**Hand-over after the visit to the training-cell builder**

They sell assembly cells from a catalogue to technical colleges, labs and small gearbox shops. They want a compact six-axis industrial arm, delivered with a tool that inserts steel pins into speed reducers. Volume is 2,000 a year.

**Work**
- 7 kg at the flange, tool included, with 723 mm reach from swivel axis to wrist centre. Peak load at the flange is 210 N.
- Tool and work may load the forearm roll and the wrist bend with 15 N m, and the flange roll with 9 N m.
- At least 340°/s on the three main axes and 500°/s on the three wrist axes. The base swings at least 300°.
- Repeats within ±0.03 mm.
- The tool also picks up loose parts of up to 0.3 kg, sees them and measures distance.

**Fit**
- At most 280 mm wide across the arm; it works between racks.
- At most 36.8 kg with its tool, because two people carry it in.
- Foot: four M10 on a 160 mm square, and two 6 mm pins at (87, -62) and (-87, 62) mm from the centre.
- Flange: four M5 on a 60 mm circle, and two 5 mm pins on that circle, 30° from two opposite screws.
- A clear 16 mm way through the wrist for air lines.
- Their separate controller supplies 200 V three-phase, 24 V and 5 V. The cell gives air at 6 bar and vacuum at 0.6 bar. With power off, the arm must hold its pose.

**Surroundings**
- Coolant and oil: IP67.
- Students make mistakes. A runaway into the end of any axis, at full speed and load, may spoil only small parts that can be replaced, never the arm's structure.
- A college must be able to reset the zero positions itself, with simple gauges.

**Money and shop**
Building the arm should cost under €6,500 without the controller. We are a machining and assembly works. We have no press shop, and tooling for any piece must pay back within a year's output.

The designer's answer:

**What the load asks of each joint**

I number the axes J1 (swivel), J2 (shoulder), J3 (elbow), J4 (forearm roll), J5 (wrist bend) and J6 (flange roll). The shoulder lies 50 mm ahead of the swivel axis. A 330 mm lower arm and a forearm of 340 mm, offset by 45 mm, give 50 + 330 + 343 = 723 mm.

The worst holding case is the arm stretched out level. At J2 the payload gives 69 N × 0.673 m = 46 N m, the tool's moment adds 15 N m, and the links' own weight adds an estimated 70 N m: 131 N m in all. At J3 the same sum is about 56 N m.

**Where the motors go**

A motor in line with its reducer is simplest. At the shoulder the reducer's flange seats 73 mm from the centre plane, its input ends 19 mm further out, and a 600 W servo is 132 mm long. That reaches 224 mm on one side, and with 117 mm on the other the arm is 341 mm wide. The limit is 280 mm. So the motors lie inside the castings and drive through toothed belts. The widest place is then 244 mm, over the lower arm's covers.

**A fork at shoulder and elbow**

A one-sided arm saves a bearing, but the cables then have to pass through the reducer or hang outside. The J2 unit's bore is 14 mm and the bundle is 16 mm. I use forks: reducer in one cheek, ball bearing on a hollow trunnion in the other. The trunnions' bores are 55 and 40 mm, and the harness crosses each joint on its axis.

**Reducers and what they deliver**

The repeatability target rules out gearheads with play, so every axis has a strain wave unit with a crossed roller bearing. Output is motor torque × ratio × 0.77 efficiency (0.72 at J6, with its gears), capped by the unit.

| Axis | Motor | Overall ratio | Rated / peak, N m | Needed, N m |
|---|---|---|---|---|
| J1 | 400 W | 75 | 73 / 220 | acceleration only |
| J2 | 600 W | 91 | 133 / 395 | 131 |
| J3 | 400 W | 75 | 73 / 178 | 56 |
| J4 | 100 W | 71 | 17.5 / 52 | 15 to 16 |
| J5 | 100 W | 71 | 17 / 39 | 15 to 16 |
| J6 | 150 W | 38 | 10 / 19 | 9 |

At J1 the stretched arm, with 7 kg at its flange, has an estimated 9 kg m². The peak torque brings it to 340°/s (5.9 rad/s) in about 0.25 s, rotor inertia aside. The J1 unit also carries the whole arm's tilting moment: with J2 at its peak torque, an estimated 430 N m against its 580 N m.

J2's output hangs on twelve M6 screws. Friction holds 12 × 11 kN × 0.15 × 29 mm = 574 N m, above the 395 N m peak.

At J5 a full-length unit of the same size is rated at 25 N m, but the motor brings only 17.5 N m to it. The flat unit gives 17 N m, is 28 mm long over its shaft instead of 50.5 mm, and weighs 0.6 kg instead of 1.33 kg. Its input shaft needs two bearings of its own.

**Keeping the wrist hollow**

A J6 motor on the roll axis blocks the air lines. Beside the axis, its 112 mm length reaches back past the bend axis, which is only 73 mm from the flange. So the motor sits in the forearm. A belt drives a shaft on the J5 axis; a spur pair (33/21) and a spiral bevel pair (20/40) inside the wrist then turn a ring-shaped 30:1 unit. An 18 mm bore stays open. The spur gears run at up to 11 m/s, so they are ground and share an oil bath with the reducer.

**Stopping a runaway**

At J1 a runaway brings an estimated 370 J. With a fixed post and 300° of swing, 60° remains at 77 mm radius, or 81 mm. After pin and post that leaves about 28 mm per buffer, or 16 cm³. Instead, the deck's 12 mm pin strikes a loose slider between two long urethane buffers. Each is 18 × 32 mm in section and about 125 mm long, some 70 cm³, and the pin passes above them. The swing becomes 340°.

J2 and J3 have steel dogs in curved tracks with short buffers, and J5 has a pin.

**Castings, covers and flat parts**

The turret milled from solid needs a block of about 184 × 242 × 311 mm, or 37 kg of aluminium. That alone decides against billet. Nine structural pieces are A356 gravity die castings, heat treated. Most have sand cores for the hollows. They ask for walls near 5 mm, 2° of draft and 1.5 mm of stock on machined faces.

Seven covers are moulded in ABS in their final colour. They press a 3 mm sponge gasket to 1.9 mm, set by shoulder screws. Metal plates that close an opening lie on solid rubber. With no press shop, flat metal parts are laser cut. Radial shaft seals run on steel, because aluminium would wear.

**The tool**

A 6 mm plate carries a 25 mm suction cup on a sprung stem, a pusher with a magnet in its tip, a blower, a camera and a laser distance sensor. The stem gives way by 10 mm so that the pusher can seat a pin.

**Bought parts and wiring**

Servos with brake and absolute encoder, reducers, bearings, seals, belts and gears are bought. There are only two motor frame sizes, 60 and 40 mm, so two plate designs carry all six motors.

Eleven loose lines rise from the base, and four encoder lines join them at a small board in the turret. Eight reach the forearm. Clips on both sides of J1 to J4 leave free lengths that twist. Air and vacuum tubes pass through the wrist. The tool's electric cables loop outside.

**Assembly and service**

1. Build the J1 drive on the swivel deck, set the turret over it, and bolt both to the base from below.
2. Lower the arm into its fork; add reducer, trunnion, pulley and motor. Repeat at the elbow.
3. Fit the J4 drive and the forearm.
4. Build the wrist on the bench, set its gears with shims, and hang it in the forearm.
5. Thread the harness, close panels and covers, then fit the tool.

Zero is set with a 4 mm gauge pin at J1, J2, J3 and J5, and a 5 mm key at J4 and J6.

**Check against the brief**

- **Payload 7 kg:** to be tested at J2, which holds 131 N m with 133 N m rated. That is my thinnest margin and rests on estimated link weights.
- **210 N peak:** met where it acts at the flange. J2 sees 210 N × 0.746 m + 70 = 227 N m of 395; J5 sees 15 N m of 39. A 7 kg load at the 15 N m limit has its centre 218 mm from the bend axis. There 210 N would put 46 N m on J5, and at the 9 N m limit about 27 N m on J6, whose peak is 19, so such loads need gentler moves, and the controller's limits for them have yet to be worked out.
- **Reach:** met, 723 mm.
- **Wrist moments:** met at J6, 10 N m against 9. Met by estimate at J4 and J5: they give 17.5 and 17 N m, and the wrist's own weight brings the need to about 16. I must weigh the wrist and redo that sum before release.
- **Speed:** met. The slowest main axis does 380°/s, the slowest wrist axis 550°/s. At their top speeds J3, J4 and J5 use practically the full 6,500 rpm of their motors.
- **Swing:** met, 340°.
- **Repeatability:** to be tested.
- **Tool:** a 15 mm cup, rated at 6 N, would hold 0.3 kg only up to 1 g of upward acceleration, with no reserve against a dropped part. The 25 mm cup holds 6 N × (25/15)² = 16.7 N, against 9 N at the arm's peak of 30 N per kg, so 0.3 kg is met straight off the cup. It needs a flat of 25 mm to land on. Sideways, dry rubber with a friction of 0.5 holds only 0.5 × (16.7 − 2.9) = 6.9 N, and oiled far less, so moves with a part must be gentler; how gentle is to be tested. Camera and distance sensor are fitted.
- **Width:** met, 244 mm over the covers; the tool reaches further when it is turned sideways.
- **Mass:** missed. I estimate 40 kg against 36.8 kg. At least 3.2 kg has to come out: I must weigh the castings piece by piece and core them deeper where they are thicker than 5 mm, which may cost stiffness. Whether they have that much to spare is still to be worked out.
- **Foot and flange patterns, supplies:** met.
- **Way through the wrist:** met, 18 mm.
- **Holding without power:** every motor has a spring brake; holding is to be tested.
- **IP67:** to be tested, and the ABS covers with the cell's own coolant and oil, because some coolants crack stressed ABS.
- **Runaway:** to be tested at J1, where the estimate holds for 7 kg at the flange and a load further out brings more energy. Missed at J2 and J3: their stops hold the drives' peak torque, but the castings meet 2 to 3° further on. Both need thick buffers further out, where the castings would meet, that take the whole energy, the drive's push included: in the tracks that push alone, 395 N m / 0.056 m = 7 kN at J2, would use up most of a buffer's force. Their size has to be worked out and costs travel. At those places the model has only a 6 mm urethane pad, on the turret behind J2. J5 isn't shown, and the sum speaks against it: 7 kg at 218 mm and 550°/s brings 15 J to a buffer of about 0.25 cm³, while J1's takes some 5 J per cm³. J5 needs larger buffers too, still to be sized. Missed at J4: it has no hard stop, so a runaway there winds up the harness, whose lines include 200 V and the forearm's earth. This axis needs a buffered hard stop, and its 380° of travel must shrink below a full turn. The forearm's rim round the J4 unit is at most 5 mm wide above and below, so the stop's place and size have to be worked out. J6 has no hard stop either, so a runaway there winds up cables and tubes; what that spoils is to be tested.
- **Zero setting:** met on all six axes; J2, J3 and J5 need a side cover off, and J6 the tool's adapter.
- **Cost:** not costed. Castings instead of billet, covers that need no paint, laser-cut flats and shared motor plates serve it. Nor is it shown that each die, core box and mould pays back within 2,000 arms. Both sums need quotes before release.

Two more weak spots: the J6 gear train is the least proven mechanism, and the long tool with its outer cables makes the controller limit J5 and J6 below their bare ranges.

I have yet to draw the lighter castings, the larger buffers and the J4 stop; the model that follows lacks them. I won't release it without all three.

design.py (build123d, millimetres) builds the pieces and their assembly, and ends with product, the parts list, where each made piece names the folder of its shop programs. Its other words: bodies: what moves as one, the first standing still; joins: how the copies of a body hold; joints: a tree, each at 0 in the pose drawn; stops: copies that meet at the end of a range; couples: gears, screws, belts and cables; springs: their two ends; cables: drawn only; order: each copy with the way it comes from, and how far; show: about six seconds of the product at work; stands: false if it is held, hung or bolted down; mounted: what a wall, door or bench holds; yearly: how many are made in a year; spec: the ratings, loads, sizes and flows of such a product; drives: what moves each axis; tools: tool points with their payload; tolerances: datums, sizes and fits that matter, by piece. Part 1 of 5:

FILE: design.py
"""Compact six-axis industrial arm with a hollow wrist: 7 kg, 723 mm reach, with a pin-inserting tool."""
import math
from collections import defaultdict, namedtuple
from functools import cache

from build123d import *


# ---------------------------------------------------------------- axes and pose
J2_HEIGHT, J2_AHEAD = 345, 50
ARM_LENGTH, ELBOW_RISE, FOREARM_LENGTH, FLANGE_REACH = 330, 45, 340, 73
# J2 counts forward from upright, J3 down from square, J5 down from straight.
POSE = {"J1": 0, "J2": -28, "J3": 33, "J4": 0, "J5": 85, "J6": 0}
TRAVEL = {"J1": (-170, 170), "J2": (-80, 135), "J3": (-190, 66), "J4": (-190, 190), "J5": (-120, 120), "J6": (-360, 360)}
SPEED = {"J1": 450, "J2": 380, "J3": 520, "J4": 550, "J5": 550, "J6": 1000}
CENTRE, J2, J3, J4, J5 = (0, 0), (-J2_AHEAD, J2_HEIGHT), (0, ARM_LENGTH), (0, ELBOW_RISE), (-FOREARM_LENGTH, 0)

# Each link has its own frame; the robot faces -y.
BASE = Location()
TURRET = Rot(0, 0, POSE["J1"])
ARM = TURRET * Pos(0, *J2) * Rot(POSE["J2"], 0, 0)
ELBOW = ARM * Pos(0, *J3) * Rot(POSE["J3"], 0, 0)
FOREARM = ELBOW * Pos(0, *J4) * Rot(0, POSE["J4"], 0)
WRIST = FOREARM * Pos(0, *J5) * Rot(POSE["J5"] - 90, 0, 0)
HAND = WRIST * Pos(0, 0, -FLANGE_REACH) * Rot(0, 0, POSE["J6"])


def polar(r, angle, at=CENTRE):
    return at[0] + r * math.cos(math.radians(angle)), at[1] + r * math.sin(math.radians(angle))


def ring(d, n, at=CENTRE, start=None):
    """A bolt circle, which straddles the first axis unless a start angle is given."""
    return [polar(d / 2, (180 / n if start is None else start) + 360 * k / n, at) for k in range(n)]


def grid(u, v, at=CENTRE):
    return [(at[0] + a, at[1] + b) for a, b in ((-u, -v), (u, -v), (u, v), (-u, v))]


def border(u, v, across, along):
    """Places round a rectangle, with so many even spans on its sides."""
    return [(u * (2 * i / across - 1), v * (2 * k / along - 1)) for k in range(along + 1) for i in range(across + 1) if i in (0, across) or k in (0, along)]


def oblong(u0, v0, u1, v1, r):
    """The corner circles of a rounded rectangle."""
    return [(u0 + r, v0 + r, r), (u1 - r, v0 + r, r), (u1 - r, v1 - r, r), (u0 + r, v1 - r, r)]


# ---------------------------------------------------------------- shop sizes
WALL, STOCK, DRAFT = 5, 1.5, math.tan(math.radians(2))  # castings
SKIN, LEDGE, COVE = 2.5, 3.1, 1.5  # a cover's wall, its ledge under a screw, and the radius inside a facet's edge
GASKET, GASKET_SHUT = 1, 0.8  # solid rubber under metal plates, free and squeezed by screws under 30 apart
GATE_WIDE, GATE_PROUD = 4, 0.5  # the flat for a cover's edge gate, on a hidden wall and off the sealing face
SPONGE, SPONGE_SHUT, SPONGE_WIDE = 3, 1.9, 4.5  # soft closed-cell sponge under the plastic covers, ASTM D1056 2B1: 0.04 MPa, or 0.1 N a mm of rim
COVER_SCREW = (4, LEDGE + SPONGE_SHUT, 7)  # shoulder and thread of an M3 shoulder screw: it seats on the casting and sets the squeeze
COVER_HOLE = 4.8  # ISO 273 coarse, for the scatter of the mouldings' shrinkage
LEAD_IN, SLIP, PRESS, SOFT_PRESS = 0.5, 0.03, 0.06, 0.09
# A diamond pin's head is SLIP under size and keeps two narrow lands, so it clocks closely but lets its hole lie 0.07 nearer or further
DIAMOND_LAND, DIAMOND_WAIST = 0.2, 0.7  # parts of the pin's diameter
DIAMOND_PRESS = 0.02  # the ground r6 shank, in an H7 hole
PIN_POSITION, JIG_POSITION = 0.04, 0.05  # the zone that holds a pin hole's axis, reamed on the mill and in a jig
BEARING_PRESS, GEAR_PRESS = 0.005, 0.03  # ground seats: k5 under an inner ring, u5 under a gear
PITCH = {3: 0.5, 4: 0.7, 5: 0.8, 6: 1.0, 8: 1.25, 10: 1.5}
CLEAR = {3: 3.4, 4: 4.5, 5: 5.5, 6: 6.6, 8: 9, 10: 11}
CAP_HEAD = {3: (5.5, 2.5), 4: (7, 3), 5: (8.5, 4), 6: (10, 5), 8: (13, 6), 10: (16, 8)}  # ISO 4762: head and key
HEAD_SINK = 3.2  # the counterbore of an M3 cap screw

# ---------------------------------------------------------------- drives
# A strain wave unit stands on its flange at z = 0: the output face lies `drop` below, the input end `end` above.
# `moment` is the tilting moment that its output bearing may carry; two diamond pins of diameter `pin`, at the angle `clock`, clock its output.
Unit = namedtuple("Unit", "size ratio rated peak moment grams od pcd n m flange body drop cover top out opcd om pin bore shaft hub ipcd end fill screws flat clock",
                  defaults=["grease", 12, False, 0])
UNIT_J1 = Unit(32, 50, 99, 281, 580, 3300, 134, 124, 12, 5, 10, 112, 34, 100, 13, 90, 72, 5, 5, 36, 44, 54, 45, 19)
UNIT_J2 = Unit(32, 80, 153, 395, 313, 3300, 134, 124, 12, 5, 10, 112, 34, 100, 13, 90, 58, 6, 6, 14, 26, 34, 25, 19, "oil")  # in oil its input may turn 7000 rpm
UNIT_J3 = Unit(25, 80, 82, 178, 156, 1700, 105, 96, 12, 4, 9, 85, 29, 80, 13, 70, 45, 5, 5, 14, 26, 34, 25, 19, "oil")  # in oil its input may turn 7500 rpm
UNIT_J4 = Unit(20, 50, 25, 56, 187, 1330, 95, 84, 12, 3, 8, 74, 11, 74, 33.5, 62, 46, 4, 4, 21, 26, 34, 27.5, 39.5, screws=8)
# The wrist has room only for flat units, 19 long, which give 0.7 of a full unit's torque and come without input bearings.
UNIT_J5 = Unit(20, 50, 17, 39, 93, 600, 90, 81, 12, 3, 5, 72, 12, 66, 7, 58, 46, 3, 4, 21, 25, 34, 27.5, 16, flat=True, clock=90)
UNIT_J6 = Unit(20, 30, 10, 19, 93, 560, 90, 81, 6, 3, 5, 0, 0.5, 66, 18.5, 52, 42, 3, 3, 21, 25, 25 + GEAR_PRESS, 0, 30, "oil", flat=True)
# A flat unit's shaft runs in a 6707 beside the wave generator, and in a 6705 in the spigot that centres in the output's eye.
BEARING_INPUT, BEARING_PILOT, INPUT_GAP, PILOT_GAP, FLAT_EYE = (35, 44, 5), (25, 32, 4), 0.5, 1, 36
SPIGOT, INPUT_SHOULDER, INPUT_COVER_THICK = PILOT_GAP + BEARING_PILOT[2], BEARING_INPUT[1] - 2, 5
HARD_WASHER = (11, 1.6)  # captive under J2's output screws, whose 11 kN each hold 570 N m by friction
PILOT = 2  # depth of the recesses that centre on a unit's output and input
COLLAR_J1, COLLAR_J4, COLLAR_THICK = 52, 38, 2  # a guide tube's collar lies trapped under the unit's output

# A servo's flange face lies at z = 0, its shaft points up, its plugs toward +x. `belt_at` is the belt's middle.
Servo = namedtuple("Servo", "watts torque grams frame length flange pilot pcd m shaft reach key plate plate_d slots screw teeth belt belt_at")
SERVO_600 = Servo(600, 1.91, 2000, 60, 132, 6, 50, 70, 4, 14, 30, 5, 4, 94, (12, 38), 4, 30, 15, 25.5)
SERVO_400 = SERVO_600._replace(watts=400, torque=1.27, grams=1600, length=114, teeth=28, belt=9, belt_at=19)
SERVO_100 = Servo(100, 0.32, 650, 40, 100, 5, 30, 46, 3, 8, 22, 0, 3, 66, (9, 27), 3, 24, 6, 18)
SERVO_150 = SERVO_100._replace(watts=150, torque=0.48, grams=750, length=112, teeth=20)
KEY_AT, KEY_LENGTH, KEY_SUNK = 18, 20, 3  # DIN 6885 A; the 8 mm shafts have a flat
PLUG_HEIGHT, TENSION_TRAVEL, EFFICIENCY, GEAR_EFFICIENCY, OVERLOAD = 9, 2, 0.77, 0.94, 3
BELT_PITCH, BELT_LAND, BELT_BACK, BELT_FLANK = 5, 0.57, 1.17, [(0.6, 1.95), (1.33, 1.3), (1.57, 0)]  # round teeth: HTD 5M, ISO 13050
GROOVE_DEPTH, GROOVE_ROOT, GROOVE_TIP, GROOVE_FLANK = 2.16, 1.56, 0.48, 7


def output_pins(unit):
    return ring(unit.out - 2 * unit.om - 4, 2, start=unit.clock)


def output_screws(unit):
    return ring(unit.opcd, unit.screws)


def pitch_radius(teeth):
    return teeth * BELT_PITCH / math.tau


class Stage(namedtuple("Stage", "unit servo teeth belt_teeth up axis seat toward lift")):
    """A belt stage. The unit's flange seats at `seat` along `up`; the motor lies at the angle `toward`, `lift` higher."""

    @property
    def centres(self):
        free = BELT_PITCH * (self.belt_teeth - (self.teeth + self.servo.teeth) / 2)
        return (free + math.sqrt(free ** 2 - 8 * pitch_radius(self.teeth - self.servo.teeth) ** 2)) / 4

    @property
    def motor(self):
        return polar(self.centres, self.toward, self.axis)

    def by_motor(self, points):
        return [(*polar(p[1], self.toward + 90, polar(p[0], self.toward, self.motor)), *p[2:]) for p in points]

    @property
    def plate_screws(self):
        return self.by_motor(grid(*self.servo.slots))


STAGE_J1 = Stage(UNIT_J1, SERVO_400, 42, 64, "+Z", CENTRE, 92, 90, 8.5)
STAGE_J2 = Stage(UNIT_J2, SERVO_600, 34, 86, "+X", J2, 73, -82, 0)
STAGE_J3 = Stage(UNIT_J3, SERVO_400._replace(teeth=32, belt_at=22.5), 30, 104, "+X", J3, 85, -76.5, 0)
STAGE_J4 = Stage(UNIT_J4, SERVO_100._replace(belt_at=9.5), 34, 56, "+Y", J4, -79, -90, 32)  # this motor's pulley has its hub outward
STAGE_J5 = Stage(UNIT_J5, SERVO_100, 34, 78, "+X", J5, 45, 0, 0)
STAGE_J6 = Stage(UNIT_J6, SERVO_150, 20, 91, "-X", J5, 45, 0, 0)

# Support bearings opposite the reducers: bore, outside, width. Their inner rings float on the trunnions, which are hollow for the harness.
BEARING_J2, BEARING_J3, BEARING_J5 = (70, 90, 10), (55, 72, 9), (50, 65, 7)
BEARING_SHAFT, SHAFT_SEAL = (8, 22, 7), (8, 18, 5)  # two 608 locate the cross shaft; its oil seal sits in the land between them
BEARING_IDLER, BEARING_PINION = (6, 13, 3.5), (5, 11, 3)  # 686 and 685: one at each end of the idler
SEAL_WIDTH, SUPPORT_DEPTH, RING_PRESS = 8, 18.5, 0.03  # the outer rings sit in N7 bores
Trunnion = namedtuple("Trunnion", "bearing pilot pcd flange")
TRUNNION_J2, TRUNNION_J3 = Trunnion(BEARING_J2, 76, 112, 134), Trunnion(BEARING_J3, 61, 86, 107)  # each flange seals on 3 mm or more beyond its dog's slot
TRUNNION_FLANGE, TRUNNION_WALL, SLEEVE_WALL = 5, 5, 2.5  # seal and inner ring bear on a hardened, plunge-ground sleeve
SLEEVE_SWELL = 0.03  # a sleeve is ground under size by what it grows when it is pressed on


class Stop(namedtuple("Stop", "r angle d run length depth buffer")):
    """A hard stop: a steel pin, or a dog whose round ends lie `run` apart, travels in a track with a urethane buffer at each end."""
    width = property(lambda self: self.d + (2 if self.run else 1))
    cradle = property(lambda self: self.buffer - (self.width - self.d) / 2)

    def ends(self, axis=CENTRE):
        return [polar(side * self.run / 2, self.angle + 90, polar(self.r - 0.4, self.angle, axis)) for side in (-1, 1)]


STOPS = {"J1": Stop(77, -90, 12, 0, 45, 44, 18), "J2": Stop(56, 0, 12, 20, 30, 20.5, 6), "J3": Stop(45, 0, 10, 10, 25, 16, 6), "J5": Stop(38.5, 90, 8, 0, 18, 6.5, 5)}
# J1's pin passes over two long buffers and strikes the nose of a slider that lies between them. A runaway at full reach, load and speed
# brings 370 J, the drive's push included: one buffer of 70 cm3 takes that in 42 mm, a third of its length, with about 18 kN
SLIDER_TRACK, SLIDER_HEIGHT, SLIDER_NOSE, SLIDER_PLAY = 22, 32, 20, 0.4
SLIDER_ARC, BUFFER_ARC = 80, 85  # degrees
PULL_THREAD, PULL_PRESS = (5, 8), 0.02  # J5's pin is a light press fit, and is drawn out by this thread before the wrist leaves its fork
STOP_SPARE, DOG_PLAY, PIN_PRESS = 0.5, 0.1, 0.03  # degrees from the end of travel to the buffer; a dog's play in its slot; the hole of J1's pin is reamed under size
# With a joint at zero, a gauge pin goes through a reamed hole in each of its links; J4 and J6 take a gauge key in two notches
ZERO_PIN, ZERO_PORT, ZERO_KEY, ZERO_NOTCH = 4, 4.5, 5, 3
ZERO_J1, ZERO_ANGLE = (0, 121.5), {"J2": 165, "J3": 240, "J5": 165}

# Clips grip the harness on both sides of each joint, and each casting that houses a motor has an earth stud.
# A post is a tapped boss; `toward` is the direction in which its clip or lug lies from the screw, `d` the bundle in the clip.
Post = namedtuple("Post", "up at top toward d", defaults=[0])
CLIP_TAB, CLIP_BAND, CLIP_LINER, LUG_THICK, LOCK_WASHER = 8, 0.8, 1.5, 0.8, 0.5
CLIPS = {"base": Post("-Z", (17, 52), -36, 180, 17), "deck": Post("+Z", (-50, 32), 138, -90, 17), "turret": Post("-X", (-14, 268), 83, 180, 16),
         "yoke": Post("-X", (59, 200), 91, 180, 16), "coupler": Post("-X", (23, 186), 89, 180, 16), "lower arm": Post("-X", (50, 252), 93, 180, 14),
         "elbow": Post("+Y", (-31, 37), 19, -35, 14), "forearm": Post("-X", (-190, -36), 18, 90, 12)}
EARTHS = {"base": Post("-Z", (-40, 38), -40, 60), "turret": Post("-X", (18, 246), 76, -90), "lower arm": Post("-X", (72, 226), 88, 180),
          "elbow": Post("+Y", (26, 52), 30, -120), "forearm": Post("-X", (-122, 32), 50, -90)}
COUPLER_LENGTH = 50  # the J3 motor's flying leads plug in under the arm's cable cover

# ---------------------------------------------------------------- base and swivel deck
FOOT, FOOT_HEIGHT, FOOT_HOLES, FOOT_PINS = 190, 16, grid(80, 80), [(87, -62), (-87, 62)]
BASE_RADIUS, BASE_TOP, BASE_MOUTH = 100, 100, 156
BASE_SEAT = STAGE_J1.seat - UNIT_J1.drop
BASE_WEB = BASE_SEAT - 9
BOX_HALF, BOX_BACK, BOX_TOP = 62, 128, 86  # connector box
PANEL_AT, PANEL_SIZE, PANEL_THICK = (0, 45), (116, 70), 3
PANEL_SCREWS = border(52, 29, 4, 2)
PANEL_MAIN, PANEL_USER, PANEL_AIR = (-16, 0), (32, 10), [(25, -13), (39, -13)]
MAIN_FLANGE, MAIN_CUTOUT, MAIN_SCREWS = (62, 40), (46, 32), grid(27, 14)
BOTTOM_PLATE, BOTTOM_THICK, BOTTOM_RECESS, BOTTOM_SCREWS = 178, 3, 6.5, ring(167, 20, start=0)
SWIVEL_SEAL = (180, 193, 8)  # a V-ring on the base's rim, whose lip runs under the deck: bore, lip, height
DECK_BOTTOM = STAGE_J1.seat + UNIT_J1.flange
DECK_TOP = DECK_BOTTOM + 8
# The turret comes off the standing robot: four screws go up beside the base, and four go down under the shoulder covers
DECK_SCREWS, SILL_SCREWS, SILL_SEAT, DECK_PINS = grid(78, 76), grid(82, 20, (0, -4)), 122.5, [(-80, 0), (80, 0)]
# Two small screws go up into lugs inside the turret's front and back walls, and keep the sealed seam shut
SEAM_SCREWS, SEAM_LUG, SEAM_LUG_TOP = [(0, -104), (0, 110)], 9, DECK_TOP + 14

# ---------------------------------------------------------------- skins
# A side outline runs anticlockwise round circles (y, z, r); a bare radius joins its neighbours, a negative one is hollow.
# SIDE lies at the cover's rim, MIDDLE at x = 0.
TURRET_GAP, TURRET_RIM, TURRET_SHELF = 64, 92, 259
TURRET_SIDE = [(-80, 116, 6), (84, 116, 6), (42, 195, 50), -110, (*J2, 76), (-170, 235, -80)]
TURRET_MIDDLE = [(-106, 113, 6), (110, 113, 6), (92, 252, 24), -80, (*J2, 78), (-193, 255, -80)]
TURRET_SCOOP = [(-138, 165, 15), (-50, 179, -65), (-8, TURRET_SHELF - 100, -100), (125, TURRET_SHELF + 15, 15), (125, 425, 15), (-138, 425, 15)]
TURRET_ROOM_SIDE = [(-86, 95, 8), (90, 95, 8), (69, 220, 31), (-8, TURRET_SHELF - 100, 95), (-62, 203, 33)]
TURRET_ROOM_MIDDLE = [(-99, 95, 8), (103, 95, 8), (96, TURRET_SHELF - 20, 15), (-8, TURRET_SHELF - 100, 95), (-50, 182, 57)]
TURRET_SILL, TURRET_WINDOW = 128, oblong(-66, 140, 56, 232, 20)
TURRET_TOOLING = [(-58, 148), (46, 148), (46, 218)]  # tooling holes
SHELF_PAD, SHELF_PAD_AT = (60, 50, 6), (0, 84)  # the arm's back lands on it just beyond J2's travel
# Plugged holes in the shelf: through four a long key reaches the screws that set the J1 belt, two more hold the casting
SHELF_HOLES = STAGE_J1.plate_screws + [(-38, -10), (38, -10)]
# The battery board lies under the shoulder's cable cover, its +y pointing down
BOARD_AT, BOARD_SEAT, BOARD_SIZE, BOARD_PITCH = (-52, 187), 74, (50, 112, 1.6), (21, 52)
BOARD_HOLES, BOARD_SOCKETS, BOARD_TRUNK = grid(*BOARD_PITCH), [(13, 29 - 10 * k) for k in range(6)], (10, 40)
CELL_AT, CELL_HOLES = (-12, -3), [(6, 23.25), (-6, -23.25)]  # AA holder

BARREL_RADIUS, BARREL_HALF = 75, 62.5
ARM_GAP, ARM_RIM = 77, 102
ARM_SIDE = [(43, 145, 57), 300, (*J3, 62), -260]
ARM_MIDDLE = [(42, 139, 60), 300, (*J3, 65), -260]
ARM_FORK = [(-85, 150, 15), (0, 157, -44), (70, 153, -48), (138, 140, 15), (138, 400, 15), (-85, 400, 15)]
# Rows of a trunk: place along it, half width, the two other bounds of the section.
ARM_TRUNK = [(15, 44, -68, 66), (60, 48, -60, 83), (110, 52, -49, 99), (160, 54, -43, 107), (215, 54, -43, 110), (270, 54, -66, 108), (330, 54, -84, 104), (405, 54, -84, 100)]
ARM_WINDOW = oblong(25, 128, 61, 180, 16)
ARM_PLUG, ARM_PLUG_SEAT = (15, 144), 43.5  # a screw plug in the trunk's front
ARM_MARK = polar(63, 180, J3)  # a cast rib marks the elbow's zero
ARM_TOOLING = STAGE_J3.by_motor(grid(25, 24.5))  # tooling holes

ELBOW_FACE = STAGE_J4.seat + UNIT_J4.flange
ELBOW_FRONT, ELBOW_BACK, ELBOW_CAP = ELBOW_FACE + 8, 56, 23
ELBOW_ROWS = [(ELBOW_FRONT, 64, -72, 96), (-25, 66, -71, 95), (15, 65, -67, 89), (ELBOW_BACK, 58, -57, 76)]
ELBOW_CAST_ROWS = [(ELBOW_FRONT - 10, 63.2, -72, 96), *ELBOW_ROWS, (ELBOW_BACK + 10, 55, -53.5, 71.5)]
ELBOW_HUB, ELBOW_HALF = 53.5, 75
FULLNESS = 3.6  # of the trunks' sections: 2 is an ellipse
FACE_SCREWS = [(-49, 70), (49, 70), (-57, 12), (57, 12), (-49, -46), (49, -46), (0, -65)]
FACE_PLUG = (0, -36)  # a screw plug; through its hole the arm is tested for leaks
FACE_PINS = [(-56.5, -14), (56.5, -14)]
CAP_SCREWS = [((53, 9.5), 0), ((0, 71), 90), ((-53, 9.5), 180), ((0, -52), 270)]
CAP_GATE = (0, ELBOW_ROWS[-1][2]), 270

FOREARM_GAP, FOREARM_RIM, FOREARM_BACK, CROTCH = 39, 58, ELBOW_FACE - 1.5, -252
FOREARM_SIDE = [(*J5, 56), (-240, -649, -600), (-101, -21, 28), (-101, 21, 28), (-240, 649, -600)]
FOREARM_MIDDLE = [(*J5, 57.5), (-240, -652, -600), (-79, -43.5, 10), (-79, 43.5, 10), (-240, 652, -600)]
FOREARM_CREASE, FOREARM_SLANT, FOREARM_FLAT = (-282, 0), 33, 71.5  # ahead of a slanted crease the cover is flat
FOREARM_WELL, WELL_WASHER = (-259, 0), (COVER_SCREW[0], 12, 2.8)  # the washer lies right under its screw and is squeezed by a third
FOREARM_SEAT = STAGE_J4.seat - UNIT_J4.drop
FOREARM_WEB, FOREARM_EYE, CROTCH_HOLE = FOREARM_SEAT - 6, 34, 54
SERVICE_AT, SERVICE_SIZE, SERVICE_TOP, SERVICE_THICK = (0, -204), (50, 84), 54, 3
SERVICE_SCREWS = border(20, 37, 2, 3)
GUIDE_SCREWS = SERVICE_SCREWS[:3]  # the front row holds the cable bracket too
SERVICE_SOCKET, SERVICE_VALVE, SERVICE_AIR, PLUG_TURN, PLUG_RISE = (0, -8), (-6, 24), (8, 10), -155, 30
VALVE_PORT, TUBE_D = (16, 0, 14), 4
GUIDE_EYE, GUIDE_THICK, GUIDE_AT = (-48, 37), 3, -51  # the bracket that holds the tool cable up

# Covers: rim, height over it, width of the rounded edge, how far circles slide toward the crown, and screws as (circle of the outline, part of its arc).
# A part from 1 to 2 lies on the straight that follows. The screws stand close enough to keep the sponge squeezed by 27% or more after creep
Cover = namedtuple("Cover", "side rim height edge slides screws gate")
SHOULDER_COVER = Cover(TURRET_SIDE, TURRET_RIM, 23, 18, {0: (40, -8), 1: (-30, -8), 2: (-18, 0), 5: (36, -34)}, [(0, 0.5), (0, 1.7), (1, 0.5), (2, 0.7), (4, 0.02), (4, 0.46), (4, 0.9), (5, 1.1)],
                       ((0, TURRET_SIDE[0][1] - TURRET_SIDE[0][2]), 270))
SHOULDER_CREASE, SHOULDER_SLANT, SHOULDER_FALL = (-20, 172), 49, 6  # behind a slanted crease the cover falls away to its lower corner
SHOULDER_COVE = 20  # from this far behind the crease the facet meets the walls steeply, and is rounded into them inside
ARM_COVER = Cover(ARM_SIDE, ARM_RIM, 18, 24, {}, [(0, 0.45), (1, 0.08), (1, 0.68), (2, 0.25), (2, 0.9), (3, 0.85)], (polar(ARM_SIDE[0][2], 270, ARM_SIDE[0]), 270))
FOREARM_COVER = Cover(FOREARM_SIDE, FOREARM_RIM, 16, 20, {2: (-6, 0), 3: (-6, 0)}, [(0, 0.02), (0, 0.5), (0, 0.75), (1, 1.05), (2, 0.1), (3, 0.9), (3, 1.95)],
                      ((FOREARM_SIDE[2][0] + FOREARM_SIDE[2][2], 0), 0))
SCREW_INSET, NOTCH = 5, 6.8

# ---------------------------------------------------------------- wrist
WRIST_RADIUS, WRIST_HALF, WRIST_TOP, WRIST_BOTTOM = 51, 38, -19, -63
WRIST_DOME = [(0, WRIST_TOP, 0), (27, WRIST_TOP - 0.8, 7), (34, -39, 8), (WRIST_RADIUS, -46, 5)]
CHEEK_RADIUS, CHEEK_INSIDE = 37, 21
CASE_INSIDE, CASE_COVER, CASE_FLOOR, CASE_JOINT = 17, 19, 22, 29  # the gear case's faces, along -x
CASE_LEDGE, CASE_SILL, CASE_ROOM, LID_BORE = -42.5, -11, 79, 36
CASE_PCD = 91
CASE_SCREWS = [polar(CASE_PCD / 2, 36 * k) for k in range(6)]
LID_SCREWS = [polar(CASE_PCD / 2, 270 + side * 36) for side in (-1, 1)]  # sunk in the lid behind the prong, they clamp its lower rim
CASE_PINS = [polar(46.5, -30), polar(46.5, 210)]
# The drive hub is screwed to the J5 unit on the bench. Two diamond pins clock it on the cheek and a ring of screws carries its torque.
# Their heads lie in a well under the pilot bearing, so they go in before the wave generator
DRIVE_HUB_D, DRIVE_HUB_THICK, DRIVE_HUB_WEB, CHEEK_SCREWS, CHEEK_PINS = 64, 6, 2.5, ring(22, 8), ring(48, 2, start=0)
J6_SEAT = -65
# The J6 gears run at up to 11 m/s: ground spurs and lapped spiral bevels, which share 25 ml of gear oil with the J6 unit
OIL_FILLER, OIL_DRAIN, OIL_PLUG = ((-24, 14), 47.5), ((0, -37), 32), 5  # place and seat of each plug, at the wrist's back
SPUR_TEETH, IDLER_TEETH, PINION_TEETH, CROWN_TEETH, GEAR_BACKLASH = 33, 21, 20, 40, 0.08  # module 1
IDLER = (0, -(SPUR_TEETH + IDLER_TEETH) / 2)
SPUR_FROM, SPUR_TO, BEVEL_FACE, SPIRAL_ANGLE, SPUR_BORE, IDLER_BORE = 23, 28.5, 5.5, 35, 10, 8
PINION_NOSE, PINION_ROOM, CROWN_ROOM, IDLER_TAIL = 11.6, 14.3, 33.5, 30
MESH_SHIM = 0.3  # chosen from 0.1 to 0.5: the two at the idler's ends move the pinion either way and take up its float, a third sets the crown wheel
JOURNAL_FROM, JOURNAL_TO, JOURNAL_SCREWS, SHAFT_SPACER = 29.5, 50, ring(43, 4), 1  # along -x
WRIST_SEAL, WRIST_SEAL_GAP = (BEARING_J5[0], 58, 4), 0.3  # between the wrist and its support bearing, clear of the inner ring
J5_BEARING_AT = FOREARM_GAP + WRIST_SEAL[2]
RETAINER, RETAINER_PCD = (61, 86, 2), 75  # this ring shuts in the support bearing's outer ring and the stop pin
FLANGE_D, FLANGE_BORE, TOOL_PCD = 72, 22, 60  # tool face: 4 x M5 and 2 x 5 H7 on PCD 60
TOOL_SCREWS, TOOL_PINS = ring(TOOL_PCD, 4), ring(TOOL_PCD, 2, start=75)
WRIST_RING_D, WRIST_RING_END = 99, -72.5

# ---------------------------------------------------------------- tool, from the flange face
ADAPTER_D, ADAPTER_HEIGHT, ADAPTER_BORE, ADAPTER_SET_AT = 76, 17, 44, -11
HUB_D, HUB_BORE, HUB_END, HUB_SCREWS = 66, 24, -32, ring(54, 4)
HUB_PINS, HUB_NECK = ring(55, 2), (41, 5.6)  # a dowel and a diamond pin locate the plate, and a second diamond pin clocks the hub in the adapter; the set screws' groove
CUP_GUIDE, CUP_SPRING, CUP_TRAVEL = -27, 18, 10  # the cup gives way on a sprung stem while the pusher seats a pin
TOOL_PLATE, TOOL_LENGTH, TOOL_HALF = 6, 234, 24
SUCTION_AT, BLOWER_AT, PUSHER_AT, TOOL_TIP = (-2, -147), (-15, -156), (-2, -122), -96  # blower and pusher
PUSHER_TIP, PUSHER_MAGNET = TOOL_TIP + 4, (3, 2)  # a magnet sunk in the tip holds a pin upright by its end
TOOL_CLIP = Post("-Z", (-8, -70), TOOL_PLATE - HUB_END, 180, 12)
CAMERA_AT, CAMERA_SIZE, CAMERA_SCREWS = (-4, -215), (56, 38, 38), [(-14, -215), (10, -215)]
BRACKET_SIZE, BRACKET_SCREWS = (52, 55, 3), (-222, -198)
SENSOR_SIZE, SENSOR_EAR, SENSOR_SCREWS = (50, 40, 44), (8, 3), [(-190, -67), (-190, -80)]
SENSOR_DISPLAY, SENSOR_LID, SENSOR_KEYS = oblong(-20, -83, 7, -58, 2), oblong(-20, -55, 10, -45, 2), [(15, -67), (15, -79)]
CAMERA_LENS, CAMERA_PLUG = (-2, 19), (20, 15)
LENS_NECK, LENS_THREAD = 4, (12, 0.5)  # S-mount, M12x0.5


# ================================================================ shapes
UP = {"+X": (1, 0, 0), "-X": (-1, 0, 0), "+Y": (0, 1, 0), "-Y": (0, -1, 0), "+Z": (0, 0, 1), "-Z": (0, 0, -1)}
SIDES = ("+X", "-X")
ON_END = (Align.CENTER, Align.CENTER, Align.MIN)


def spot(up, at, h):
    """The point h along `up`; `at` holds its two other coordinates, in the order x, y, z."""
    point = list(at[:2])
    point.insert("XYZ".index(up[1]), h if up[0] == "+" else -h)
    return Vector(*point)


def facing(up, at, h):
    return Plane(spot(up, at, h), x_dir=spot(up, (1, 0), 0), z_dir=UP[up]).location


def bridge(a, r, b):
    """The circle of radius r that all but touches the circles a and b."""
    to_a, to_b, span = abs(r - a[2]) + 0.1, abs(r - b[2]) + 0.1, math.dist(a[:2], b[:2])
    swing = math.copysign(math.acos((to_a ** 2 + span ** 2 - to_b ** 2) / (2 * to_a * span)), r)
    return *polar(to_a, math.degrees(math.atan2(b[1] - a[1], b[0] - a[0]) + swing), a), r


def arcs(items, inset=0.0, least=1.5):
    """The arcs (centre, radius, start, sweep) of an outline that runs round circles like a belt."""
    circles = [c if isinstance(c, tuple) else bridge(a, c, b) for a, c, b in zip(items[-1:] + items, items, items[1:] + items)]
    normals = [math.degrees(math.atan2(b[1] - a[1], b[0] - a[0]) - math.acos((a[2] - b[2]) / math.dist(a[:2], b[:2])))
               for a, b in zip(circles, circles[1:] + circles[:1])]
    found = []
    for (u, v, r), start, end in zip(circles, normals[-1:] + normals, normals):
        sweep = (end - start) % 360 if r > 0 else -((start - end) % 360)
        short = max(min(least, r) - r + inset, 0) if r > 0 else 0
        centre = polar(-short / math.cos(math.radians(sweep / 2)), start + sweep / 2, (u, v))
        found.append((centre, r - inset + short, start, sweep))
    return found


def outline(up, circles, h, inset=0.0):
    bends = [[spot(up, polar(r, start + sweep * f, centre), h) for f in (0, 0.5, 1)] for centre, r, start, sweep in arcs(circles, inset)]
    return Wire([edge for a, b in zip(bends, bends[1:] + bends[:1]) for edge in (Edge.make_three_point_arc(*a), Edge.make_line(a[2], b[0]))])


def oval(up, h, half, low, high, inset=0.0):
    """A full, smooth section, symmetric about x = 0."""
    points = []
    for k in range(32):
        c, s = polar(1, 90 + 360 * k / 32)
        r = 0.17 + 0.83 * (abs(c) ** FULLNESS + abs(s) ** FULLNESS) ** (-1 / FULLNESS)
        points.append(spot(up, ((half - inset) * r * c, (low + high) / 2 + ((high - low) / 2 - inset) * r * s), h))
    return Wire([Edge.make_spline(points, periodic=True, parameters=list(range(33)))])


def trunk(up, rows, inset=0.0):
    return Solid.make_loft([oval(up, *row, inset) for row in rows])


def slab(up, circles, low, high, edge=0.0, inset=0.0):
    """An outline extruded along `up`, with rounded edges if asked."""
    solid = Solid.extrude(Face(outline(up, circles, low, inset)), Vector(UP[up]) * (high - low))
    ends = solid.faces().sort_by(Axis((0, 0, 0), UP[up]))
    return solid.fillet(edge, ends[0].edges() + ends[-1].edges()) if edge else solid


def drafted(up, circles, root, tip, inset=0.0):
    """An outline at `tip` that grows by the draft toward `root`."""
    return Solid.make_loft([outline(up, circles, root, inset - DRAFT * abs(tip - root)), outline(up, circles, tip, inset)], ruled=True)


def eased(up, solid, radius=2):
    """A pocket's shape with the edges of its floor rounded."""
    return solid.fillet(radius, solid.faces().sort_by(Axis((0, 0, 0), UP[up]))[0].edges())


def ridged(circles, half):
    """A body from x = -half to half with draft both ways from the die's parting."""
    return Solid.make_loft([outline("+X", circles, x, DRAFT * (abs(x) - half)) for x in (-half, 0, half)], ruled=True)


def crowned(side, middle, half):
    """A body from x = -half to half whose outline swells from `side` at both ends to `middle`."""
    return Solid.make_loft([outline("+X", side, -half), outline("+X", middle, 0), outline("+X", side, half)])


def blended(a, b, radius):
    """Two bodies joined with a fillet along their seam."""
    joined = a.fuse(b)
    return joined.solid().fillet(radius, new_edges(a, b, combined=joined))


def spun(profile, place=Location()):
    """A closed (r, z) profile revolved about z."""
    return place * Solid.revolve(Face(Wire.make_polygon([(r, 0, z) for r, z in profile])), 360, Axis.Z)


def rod(up, at, d, low, high):
    return facing(up, at, low) * Solid.make_cylinder(d / 2, high - low)


def boss(up, at, d, root, tip):
    """A round boss, d across at its tip, with draft."""
    return spun([(0, root), (d / 2 + DRAFT * abs(tip - root), root), (d / 2, tip), (0, tip)], facing(up, at, 0))


def turn(profile, mode=Mode.ADD):
    """Revolves an (r, z) profile into the part that is being built."""
    with BuildSketch(Plane.XZ) as section:
        Polygon(*profile, align=None)
    revolve(section.sketch, Axis.Z, mode=mode)


def cut(*solids):
    add(list(solids), mode=Mode.SUBTRACT)


# ================================================================ machined features
# A piece's features are listed by the side they are cut from; heights count along that side's direction.
class Skim(namedtuple("Skim", "floor low high stock", defaults=[4])):
    """A flat face, between the corners low and high."""

    def solids(self, up):
        a, b = spot(up, self.low, self.floor), spot(up, self.high, self.floor + self.stock)
        return [Solid.make_box(*(abs(v) for v in b - a), Plane(tuple(map(min, a, b))))]


class Bore(namedtuple("Bore", "at d top floor rough fit", defaults=[0, False])):
    """A round recess, opened from the diameter `rough`; a fit is H7 and has a lead-in."""

    def solids(self, up):
        r, lead = self.d / 2, LEAD_IN * self.fit
        mouth = [(r, self.top - lead), (r + lead, self.top)] if lead else [(r, self.top)]
        return [spun([(0, self.floor), (r, self.floor), *mouth, (0, self.top)], facing(up, self.at, 0))]


class BackFace(namedtuple("BackFace", "at d hole face")):
    """The seat of a ring of screw heads on the far side of a web, cut through the web's hole."""

    def solids(self, up):
        return [rod(up, self.at, self.d, self.face - 4, self.face)]


class Groove(namedtuple("Groove", "r start end top width depth")):
    """The track of a stop pin or dog."""

    def solids(self, up):
        floor, half = self.top - self.depth, self.width / 2
        along = [self.start, (self.start + self.end) / 2, self.end]
        outer, inner = ([polar(self.r + s, a) for a in along] for s in (half, -half))
        noses = [polar(half, a + s, polar(self.r, a)) for a, s in ((self.start, -90), (self.end, 90))]
        bends = [outer, [outer[2], noses[1], inner[2]], inner[::-1], [inner[0], noses[0], outer[0]]]
        track = Wire([Edge.make_three_point_arc(*(spot(up, p, floor) for p in bend)) for bend in bends])
        return [Solid.extrude(Face(track), Vector(UP[up]) * self.depth)]


class Slot(namedtuple("Slot", "ends width top floor")):
    """A straight slot with round ends."""

    def solids(self, up):
        return [slab(up, [(*at, self.width / 2) for at in self.ends], self.floor, self.top)]


class Rebate(namedtuple("Rebate", "d outside top floor")):
    """A step or neck all round, cut in from the diameter `outside` to d."""

    def solids(self, up):
        r, outer = self.d / 2, self.outside / 2
        return [spun([(r, self.floor), (outer, self.floor), (outer, self.top), (r, self.top)], facing(up, CENTRE, 0))]


def drilled(up, points, steps):
    """Holes of (r, h) steps from the mouth down, ending in a 140 degree drill point."""
    r, h = steps[-1]
    hole = spun([(0, steps[0][1]), *steps, (0, h - r * math.tan(math.radians(20)))])
    return [facing(up, at, 0) * hole for at in points]


class Drill(namedtuple("Drill", "points d top depth sink", defaults=[0])):
    def solids(self, up):
        mouth = [(self.sink / 2, self.top), (self.d / 2, self.top - (self.sink - self.d) / 2)] if self.sink else [(self.d / 2, self.top)]
        return drilled(up, self.points, [*mouth, (self.d / 2, self.top - self.depth)])


class Tap(namedtuple("Tap", "points d top depth")):
    core = property(lambda self: round(self.d - PITCH[self.d], 1))
    core_depth = property(lambda self: self.depth + 2 * PITCH[self.d])

    def solids(self, up):
        end = self.top - self.depth
        return drilled(up, self.points, [(self.d / 2, self.top), (self.d / 2, end), (self.core / 2, end), (self.core / 2, self.top - self.core_depth)])


class Ream(Tap):
    core = property(lambda self: round(self.d - 0.2, 1))
    core_depth = property(lambda self: self.depth + 1)


def machine(features):
    """Cuts the listed features from the part that is being built."""
    for up, listed in features.items():
        for feature in listed:
            cut(*feature.solids(up))


def stop_groove(joint, top):
    """The track ends where its buffers lie just beyond the joint's travel."""
    stop = STOPS[joint]
    start, end = sorted(stop.angle - angle for angle in TRAVEL[joint])
    spare = STOP_SPARE + math.degrees((stop.run / 2 + stop.cradle) / stop.r)
    return Groove(stop.r, start - spare, end + spare, top, stop.width, stop.depth)


def zero_hole(joint, axis=CENTRE, turned_by=0):
    return [polar(STOPS[joint].r, ZERO_ANGLE[joint] + turned_by, axis)]


def zero_notch(inner, outer, angle, top, axis=CENTRE):
    return Slot([polar(r, angle, axis) for r in (inner, outer)], ZERO_KEY, top, top - ZERO_NOTCH)


def unit_seat(stage, rim, gap):
    """A fork's cheek takes the reducer's flange and centres its body."""
    unit = stage.unit
    return [Bore(stage.axis, unit.od + 2, rim, stage.seat, unit.body - 2 * STOCK),
            Bore(stage.axis, unit.body, stage.seat, gap - 1, unit.body - 2 * STOCK, True),
            Tap(ring(unit.pcd, unit.n, stage.axis), unit.m, stage.seat, stage.seat - gap + 2)]


def motor_seat(stage):
    servo = stage.servo
    return [Bore(stage.motor, servo.plate_d + 2 * TENSION_TRAVEL + 1, stage.seat + STOCK + 1, stage.seat, servo.frame),
            Tap(stage.plate_screws, servo.screw, stage.seat, 3 * servo.screw)]


def output_seat(unit, top, face, web, hole, room):
    """A link's web takes the reducer's output in a pilot recess and on two diamond pins; the screws come from behind."""
    head = HARD_WASHER[0] if unit is UNIT_J2 else CAP_HEAD[unit.om][0]
    return [Bore(CENTRE, room, top, face + PILOT, hole - 2 * STOCK),
            Bore(CENTRE, unit.out, face + PILOT, face, hole - 2 * STOCK, True),
            Bore(CENTRE, hole, face, web - STOCK - 1, hole - 2 * STOCK, True),
            BackFace(CENTRE, unit.opcd + head + 1, hole, web),
            Drill(output_screws(unit), CLEAR[unit.om], face, face - web + 1), Ream(output_pins(unit), unit.pin, face, face - web + STOCK + 1)]


def trunnion_seat(joint, trunnion, stage, gap):
    """The stop dog reaches through a close slot, and so clocks the trunnion."""
    stop, through = STOPS[joint], stage.seat - gap + 2
    return [Bore(stage.axis, trunnion.flange + 1, stage.seat + 20, stage.seat, trunnion.pilot - 2 * STOCK),
            Bore(stage.axis, trunnion.pilot, stage.seat, gap - 1, trunnion.pilot - 2 * STOCK, True),
            Slot(stop.ends(stage.axis), stop.d + DOG_PLAY, stage.seat, gap - 1),
            Tap(ring(trunnion.pcd, 6, stage.axis), 5, stage.seat, through), Ream(zero_hole(joint, stage.axis), ZERO_PIN, stage.seat, through)]


def support_seat(joint, bearing, top):
    return [Bore(CENTRE, bearing[1] - RING_PRESS, top, top - SUPPORT_DEPTH, bearing[1] - 6, True), stop_groove(joint, top),
            Ream(zero_hole(joint), ZERO_PIN, top, 8)]


def post_seat(post, d):
    return [Bore(post.at, 16, post.top + STOCK + 1, post.top), Tap([post.at], d, post.top, d + 3)]


def post_boss(post, root):
    return boss(post.up, post.at, 12, root, post.top + STOCK)


def cover_screws(cover):
    """Place and outward direction of each screw round a cover's rim."""
    bends, found = arcs(cover.side, SCREW_INSET), []
    for k, part in cover.screws:
        (centre, r, start, sweep), (next_centre, next_r, *_) = bends[k], bends[(k + 1) % len(bends)]
        at = polar(r, angle := start + sweep * min(part, 1), centre)
        found.append((polar(max(part - 1, 0) * math.dist(at, polar(next_r, angle, next_centre)), angle + 90, at), angle))
    return found


def cover_seat(cover):
    box = outline("+Z", cover.side, 0, -2).bounding_box()
    return [Skim(cover.rim, (round(box.min.X), round(box.min.Y)), (round(box.max.X), round(box.max.Y))),
            Tap([at for at, _ in cover_screws(cover)], 3, cover.rim, 8)]


def side_pocket(up, cover, floor, *pads):
    """The bay under a side cover, less its screw bosses and pads."""
    bosses = [boss(up, polar(-0.1, angle, at), 8, floor - 1, cover.rim + STOCK + 2) for at, angle in cover_screws(cover)]
    pocket = eased(up, drafted(up, cover.side, cover.rim + STOCK + 1, floor, WALL + 0.8)).cut(*bosses)
    for pad in pads:
        pocket = pocket.cut(pad)
    return pocket


def motor_window(stage, up, low, high):
    """Lets a motor with its plugs and leads through a wall, with travel to tension the belt."""
    half = stage.servo.frame / 2
    frame = slab(up, stage.by_motor(oblong(-half - 3, -half - 1.5, half + 3, half + 1.5, 5)), low, high)
    return frame.fuse(slab(up, stage.by_motor(oblong(0, -18, half + PLUG_HEIGHT + 3, 18, 4)), low, high))


# ================================================================ castings
# Each has an outside, which the die forms, sand cores with their prints, and machined features.
def on_panel(points):
    return [(PANEL_AT[0] + x, PANEL_AT[1] + z) for x, z in points]


J1_TRACK = Groove(STOPS["J1"].r - (SLIDER_TRACK - STOPS["J1"].buffer) / 2, 90 - SLIDER_ARC / 2 - BUFFER_ARC, 90 + SLIDER_ARC / 2 + BUFFER_ARC,
                  BASE_TOP, SLIDER_TRACK, STOPS["J1"].depth)
TRACK_FLOOR = BASE_TOP - J1_TRACK.depth
TRACK_KERB, SLIDER_TOP = TRACK_FLOOR + SLIDER_HEIGHT / 2, TRACK_FLOOR + SLIDER_HEIGHT
BASE_INSIDE = [Bore(CENTRE, 84, STOCK + 1 - BASE_WEB, -BASE_WEB, 30), *post_seat(CLIPS["base"], 5), *post_seat(EARTHS["base"], 4)]
BASE_FEATURES = {
    "-Z": [Skim(0, (-103, -103), (103, BOX_BACK + 4)),
           Bore(CENTRE, BOTTOM_PLATE + 1, 0, -BOTTOM_RECESS, BASE_MOUTH),
           Tap(BOTTOM_SCREWS, 4, -BOTTOM_RECESS, 7.5),
           Ream(FOOT_PINS, 6, 0, FOOT_HEIGHT + 2),
           Drill(FOOT_HOLES, 11, 0, FOOT_HEIGHT + 3)],
    "+Z": [Skim(BASE_TOP, (-100, -100), (100, BOX_BACK + 2)),
           Rebate(SWIVEL_SEAL[0], 2 * BASE_RADIUS, BASE_TOP, DECK_BOTTOM - SWIVEL_SEAL[2]),
           Bore(CENTRE, UNIT_J1.body + 4, TRACK_KERB + 1, BASE_SEAT + PILOT - 0.5, 30),
           Bore(CENTRE, UNIT_J1.out, BASE_SEAT + PILOT - 0.5, BASE_SEAT, 30, True),
           Bore(CENTRE, COLLAR_J1 + 0.5, BASE_SEAT, BASE_SEAT - COLLAR_THICK, 30),
           Bore(CENTRE, UNIT_J1.bore, BASE_SEAT - COLLAR_THICK, BASE_WEB - 1, UNIT_J1.bore - 2 * STOCK, True),
           *[Bore(at, 20, FOOT_HEIGHT + 2, FOOT_HEIGHT) for at in FOOT_HOLES],
           Drill(output_screws(UNIT_J1), CLEAR[UNIT_J1.om], BASE_SEAT, 10), Ream(output_pins(UNIT_J1), UNIT_J1.pin, BASE_SEAT, 11.5),
           J1_TRACK, Ream([ZERO_J1], ZERO_PIN, BASE_TOP, 8)],
    "+Y": [Skim(BOX_BACK, (-BOX_HALF - 4, -2), (BOX_HALF + 4, BOX_TOP + 1), 5), Tap(on_panel(PANEL_SCREWS), 4, BOX_BACK, 9)],
}


@cache
def base_outside():
    mouth = J1_TRACK._replace(top=SLIDER_TOP + 1, width=SLIDER_TRACK - 2 * STOCK).solids("+Z")[0].faces().sort_by(Axis.Z)[-1]
    with BuildPart() as base:
        add(boss("+Z", CENTRE, 2 * BASE_RADIUS - 4, -STOCK, BASE_TOP + STOCK))
        add(drafted("+Z", oblong(-FOOT / 2, -FOOT / 2, FOOT / 2, FOOT / 2, 14), -STOCK, FOOT_HEIGHT + 1, 0.6))
        add(drafted("+Z", oblong(-BOX_HALF, 40, BOX_HALF, BOX_BACK + 1, 4), -STOCK, BOX_TOP))
        add(boss("+Z", ZERO_J1, 11, BOX_TOP - 1, BASE_TOP + STOCK))
        cut(boss("+Z", CENTRE, 2 * (J1_TRACK.r - STOCK) + SLIDER_TRACK, BASE_TOP + 3, SLIDER_TOP))  # the stop pin's way
        cut(boss("+Z", CENTRE, UNIT_J1.od + 2, BASE_TOP, TRACK_KERB))
        cut(eased("+Z", boss("+Z", CENTRE, UNIT_J1.body, BASE_TOP, BASE_SEAT + PILOT + 1), 4))
        cut(eased("+Z", extrude(mouth, SLIDER_HEIGHT + 1 - STOCK, UP["-Z"], taper=2, mode=Mode.PRIVATE), 3))  # the slider's track
    return base.part

@cache
def base_cores():
    wall, floor, roof = BASE_RADIUS - WALL, FOOT_HEIGHT + 1, BASE_WEB - STOCK
    box = slab("+Y", oblong(WALL - BOX_HALF, floor, BOX_HALF - WALL, BOX_TOP - WALL, 6), 78, BOX_BACK - 12)
    with BuildPart() as room:
        turn([(0, -20), (BASE_MOUTH / 2 - 1, -20), (BASE_MOUTH / 2, floor), (wall - 3, floor), (wall, floor + 3), (wall - 1, roof - 3), (wall - 4, roof), (0, roof)])
        add(box.cut(spun([(0, roof), (wall - 6, roof), (wall - 2, roof + 4), (wall - 2, BASE_TOP), (0, BASE_TOP)])))
        with BuildSketch(Plane.XZ.rotated((0, 0, J1_TRACK.end + 20))) as hollow:  # under the buffers' abutment
            Polygon((64, roof), (wall - 4, roof), (wall - 4, SLIDER_TOP - 6), (75, SLIDER_TOP - 6), (74, TRACK_KERB - 6), (64, TRACK_KERB - 6), align=None)
            fillet(hollow.vertices().filter_by_position(Axis.Y, roof + 1, BASE_TOP), 3)
        revolve(axis=Axis.Z, revolution_arc=320 + J1_TRACK.start - J1_TRACK.end)
        add(slab("+Y", oblong(WALL - BOX_HALF, WALL + 1, BOX_HALF - WALL, 40, 6), 93, BOX_BACK - 12, 3))
        add(slab("+Y", oblong(-46, PANEL_AT[1] - 23, 46, PANEL_AT[1] + 23, 5), 100, BOX_BACK + 25))
        add(rod("+Z", CENTRE, UNIT_J1.bore - 2 * STOCK, 30, BASE_SEAT + 15))
        cut(post_boss(CLIPS["base"], -BASE_WEB), post_boss(EARTHS["base"], -BASE_WEB))
    return [room.part]


def make_base():
    with BuildPart() as base:
        add(base_outside())
        cut(*base_cores())
        machine(BASE_FEATURES)
        machine({"-Z": BASE_INSIDE})
    return base.part


def pedestal_top(stage):
    return stage.seat + stage.lift + 2 * stage.servo.belt_at - stage.servo.plate


def pedestals(stage, root):
    """Two ribs that carry a motor's plate over its belt."""
    u, v = stage.servo.slots
    r = stage.servo.screw + 1
    return [drafted(stage.up, stage.by_motor([(-u, side, r), (u, side, r)]), root, pedestal_top(stage) + STOCK) for side in (-v, v)]


def pedestal_seat(stage):
    low, _, high, _ = grid(stage.servo.plate_d / 2, stage.servo.frame / 2, stage.motor)
    return [Skim(pedestal_top(stage), low, high), Tap(stage.plate_screws, stage.servo.screw, pedestal_top(stage), 3 * stage.servo.screw)]


DECK_OUTLINE = [(-78, -76, 12), 160, (78, -76, 12), 380, (78, 81, 12), 160, (-78, 81, 12), 380]
J1_STOP, J1_STOP_FOOT = polar(STOPS["J1"].r, STOPS["J1"].angle), SLIDER_TOP + 2
J1_STOP_TOP = J1_STOP_FOOT + STOPS["J1"].length
DECK_FEATURES = {
    "-Z": [Skim(-DECK_BOTTOM, (-101, -112), (101, 130)),
           Bore(CENTRE, UNIT_J1.cover, -DECK_BOTTOM, -DECK_TOP - 2, UNIT_J1.cover - 2 * STOCK, True),
           Tap(ring(UNIT_J1.pcd, UNIT_J1.n), UNIT_J1.m, -DECK_BOTTOM, 10), Tap(SILL_SCREWS, 6, -DECK_BOTTOM, 12),
           Drill(DECK_SCREWS, CLEAR[6], -DECK_BOTTOM, 11, 13.6), Drill(SEAM_SCREWS, CLEAR[4], -DECK_BOTTOM, 11, 9.2),
           Ream([J1_STOP], STOPS["J1"].d - PIN_PRESS, -DECK_BOTTOM, J1_STOP_TOP - DECK_BOTTOM + 1), Ream([ZERO_J1], ZERO_PIN, -DECK_BOTTOM, 11),
           Ream(DECK_PINS, 6, -DECK_BOTTOM, 11)],
    "+Z": [Skim(DECK_TOP, (-101, -110), (-58, 116)), Skim(DECK_TOP, (58, -110), (101, 116)),
           Skim(DECK_TOP, (-60, -114), (60, -93)), Skim(DECK_TOP, (-60, 93), (60, 130)),
           Skim(DECK_TOP - 1, (-118, -80), (-TURRET_RIM, 85)), Skim(DECK_TOP - 1, (TURRET_RIM, -80), (118, 85)),  # under the covers' rims
           Bore(STAGE_J1.motor, 22, DECK_TOP, DECK_TOP - 3), *pedestal_seat(STAGE_J1), *post_seat(CLIPS["deck"], 5)],
}


@cache
def swivel_deck_outside():
    with BuildPart() as deck:
        add(drafted("+Z", DECK_OUTLINE, DECK_BOTTOM - STOCK, DECK_TOP + STOCK))
        add(drafted("+Z", [(0, 106, 9), (*ZERO_J1, 6)], DECK_BOTTOM - STOCK, DECK_TOP + STOCK))
        cut(drafted("+Z", oblong(-61, -94, 61, 96, 3), DECK_TOP + 3, DECK_TOP - 0.5))
        add(drafted("+Z", [(*polar(side, 0, J1_STOP), 12) for side in (-10, 10)], DECK_TOP - 2, J1_STOP_TOP))
        add(pedestals(STAGE_J1, DECK_TOP - 2))
        add(post_boss(CLIPS["deck"], DECK_TOP - 2))
        cut(boss("+Z", CENTRE, UNIT_J1.cover - 2 * STOCK, DECK_TOP + 3, DECK_BOTTOM - 3))
    return deck.part


def make_swivel_deck():
    with BuildPart() as deck:
        add(swivel_deck_outside())
        machine(DECK_FEATURES)
    return deck.part


BOARD_POSTS = grid(*BOARD_PITCH, BOARD_AT)
TURRET_HOLDING = Drill(TURRET_TOOLING, 5.5, TURRET_GAP + WALL, 8)
SILL_SEATS = [Slot([(y - 6, SILL_SEAT + 7), (y + 6, SILL_SEAT + 7)], 14, TURRET_RIM, x - 6) for x, y in SILL_SCREWS if x > 0]
TURRET_FEATURES = {
    "+X": [*cover_seat(SHOULDER_COVER), *SILL_SEATS, *unit_seat(STAGE_J2, TURRET_RIM, TURRET_GAP), *motor_seat(STAGE_J2)],
    "-X": [*cover_seat(SHOULDER_COVER), *SILL_SEATS, *trunnion_seat("J2", TRUNNION_J2, STAGE_J2, TURRET_GAP),
           *post_seat(CLIPS["turret"], 5), *post_seat(EARTHS["turret"], 4),
           *[Bore(at, 9, BOARD_SEAT + STOCK + 1, BOARD_SEAT) for at in BOARD_POSTS], Tap(BOARD_POSTS, 3, BOARD_SEAT, 6)],
    "-Z": [Skim(-DECK_TOP, (-94, -112), (94, 118)), Tap(DECK_SCREWS, 6, -DECK_TOP, 11), Ream(DECK_PINS, 6, -DECK_TOP, 9),
           Drill(SILL_SCREWS, CLEAR[6], -DECK_TOP, SILL_SEAT - DECK_TOP + 1), Tap(SEAM_SCREWS, 4, -DECK_TOP, 10)],
    "+Z": [Tap(SHELF_HOLES, 6, TURRET_SHELF, 10)],
}


@cache
def turret_outside():
    floor, pad = TURRET_GAP + WALL, STAGE_J2.seat + STOCK
    stocked = [(y, z - STOCK, r) for y, z, r in TURRET_SIDE[:2]] + TURRET_SIDE[2:]
    pads = {"+X": [boss("+X", J2, 150, floor - 1, pad), boss("+X", STAGE_J2.motor, SERVO_600.plate_d, floor - 1, pad)],
            "-X": [boss("-X", J2, TRUNNION_J2.flange, floor - 1, pad), post_boss(CLIPS["turret"], floor - 1), post_boss(EARTHS["turret"], floor - 1),
                   *[boss("-X", at, 7, floor - 1, BOARD_SEAT + STOCK) for at in BOARD_POSTS]]}
    with BuildPart() as turret:
        add(crowned(stocked, TURRET_MIDDLE, TURRET_RIM + STOCK))
        for up in SIDES:
            sill = drafted(up, oblong(-100, 90, 100, TURRET_SILL, 5), floor - 1, TURRET_RIM + 5)
            cut(side_pocket(up, SHOULDER_COVER, floor, sill, *pads[up]))
    return turret.part


@cache
def turret_cores():
    with BuildPart() as scoop:
        add(slab("+X", TURRET_SCOOP, -TURRET_GAP, TURRET_GAP, 7))
        add(rod("+X", J2, UNIT_J2.body - 2 * STOCK, 0, TURRET_RIM - 8))
        add(rod("-X", J2, TRUNNION_J2.pilot - 2 * STOCK, 0, TURRET_RIM - 8))
    with BuildPart() as room:
        add(crowned(TURRET_ROOM_SIDE, TURRET_ROOM_MIDDLE, TURRET_GAP - 0.5))
        add(motor_window(STAGE_J2, "+X", 50, TURRET_RIM - 8))
        add(slab("-X", TURRET_WINDOW, 50, TURRET_RIM - 8))
        for x, y in SEAM_SCREWS:
            cut(slab("+Z", [(x, y + out, SEAM_LUG / 2) for out in (0, math.copysign(WALL, y))], DECK_TOP - 2 * STOCK, SEAM_LUG_TOP))
    return [scoop.part, room.part]


def make_turret():
    with BuildPart() as turret:
        add(turret_outside())
        cut(*turret_cores())
        machine(TURRET_FEATURES)
        machine({"+X": [TURRET_HOLDING]})
    return turret.part


ARM_SEAT = STAGE_J2.seat - UNIT_J2.drop
ARM_WEB, ARM_EYE = ARM_SEAT - 9, 46
BARREL_FACE = Bore(CENTRE, 2 * BARREL_RADIUS + 4, BARREL_HALF + STOCK + 1, BARREL_HALF, 80)
ARM_HOLDING = Drill(ARM_TOOLING, 5.5, ARM_GAP + WALL, 8)
ARM_PLUG_HOLE = Tap([ARM_PLUG], 5, ARM_PLUG_SEAT + 1, 8)
ARM_CLIPS = [CLIPS[name] for name in ("yoke", "coupler", "lower arm")]
ARM_FEATURES = {
    "+X": [*cover_seat(ARM_COVER), BARREL_FACE, *output_seat(UNIT_J2, BARREL_HALF, ARM_SEAT, ARM_WEB, ARM_EYE, UNIT_J2.body + 3),
           *unit_seat(STAGE_J3, ARM_RIM, ARM_GAP), *motor_seat(STAGE_J3)],
    "-X": [*cover_seat(ARM_COVER), BARREL_FACE, *support_seat("J2", BEARING_J2, BARREL_HALF),
           *trunnion_seat("J3", TRUNNION_J3, STAGE_J3, ARM_GAP), *[seat for post in ARM_CLIPS for seat in post_seat(post, 5)], *post_seat(EARTHS["lower arm"], 4)],
}


def barrel(r, half):
    """A drum about x with draft to both ends."""
    return spun([(0, -half), (r, -half), (r + half * DRAFT * 0.6, 0), (r, half), (0, half)], facing("+X", CENTRE, 0) * Rot(0, 0, -90))


@cache
def lower_arm_outside():
    floor, pad = ARM_GAP + WALL, STAGE_J3.seat + STOCK
    pads = {"+X": [boss("+X", J3, 120, floor - 1, pad), drafted("+X", oblong(-40, 70, 130, 200, 5), floor - 1, pad)],
            "-X": [boss("-X", J3, 120, floor - 1, pad), *[post_boss(post, floor - 1) for post in (*ARM_CLIPS, EARTHS["lower arm"])]]}
    with BuildPart() as arm:
        yoke = blended(trunk("+Z", ARM_TRUNK), crowned(ARM_SIDE, ARM_MIDDLE, ARM_RIM + STOCK), 14)
        add(blended(yoke, barrel(BARREL_RADIUS - 0.5, BARREL_HALF + STOCK), 8))
        add(boss("+X", ARM_MARK, 3, ARM_GAP - 1, ARM_RIM - 4))
        cut(eased("+X", boss("+X", CENTRE, UNIT_J2.body - 1, BARREL_HALF + 3, ARM_SEAT + PILOT + STOCK)))
        for up in SIDES:
            cut(side_pocket(up, ARM_COVER, floor, *pads[up]))
    return arm.part
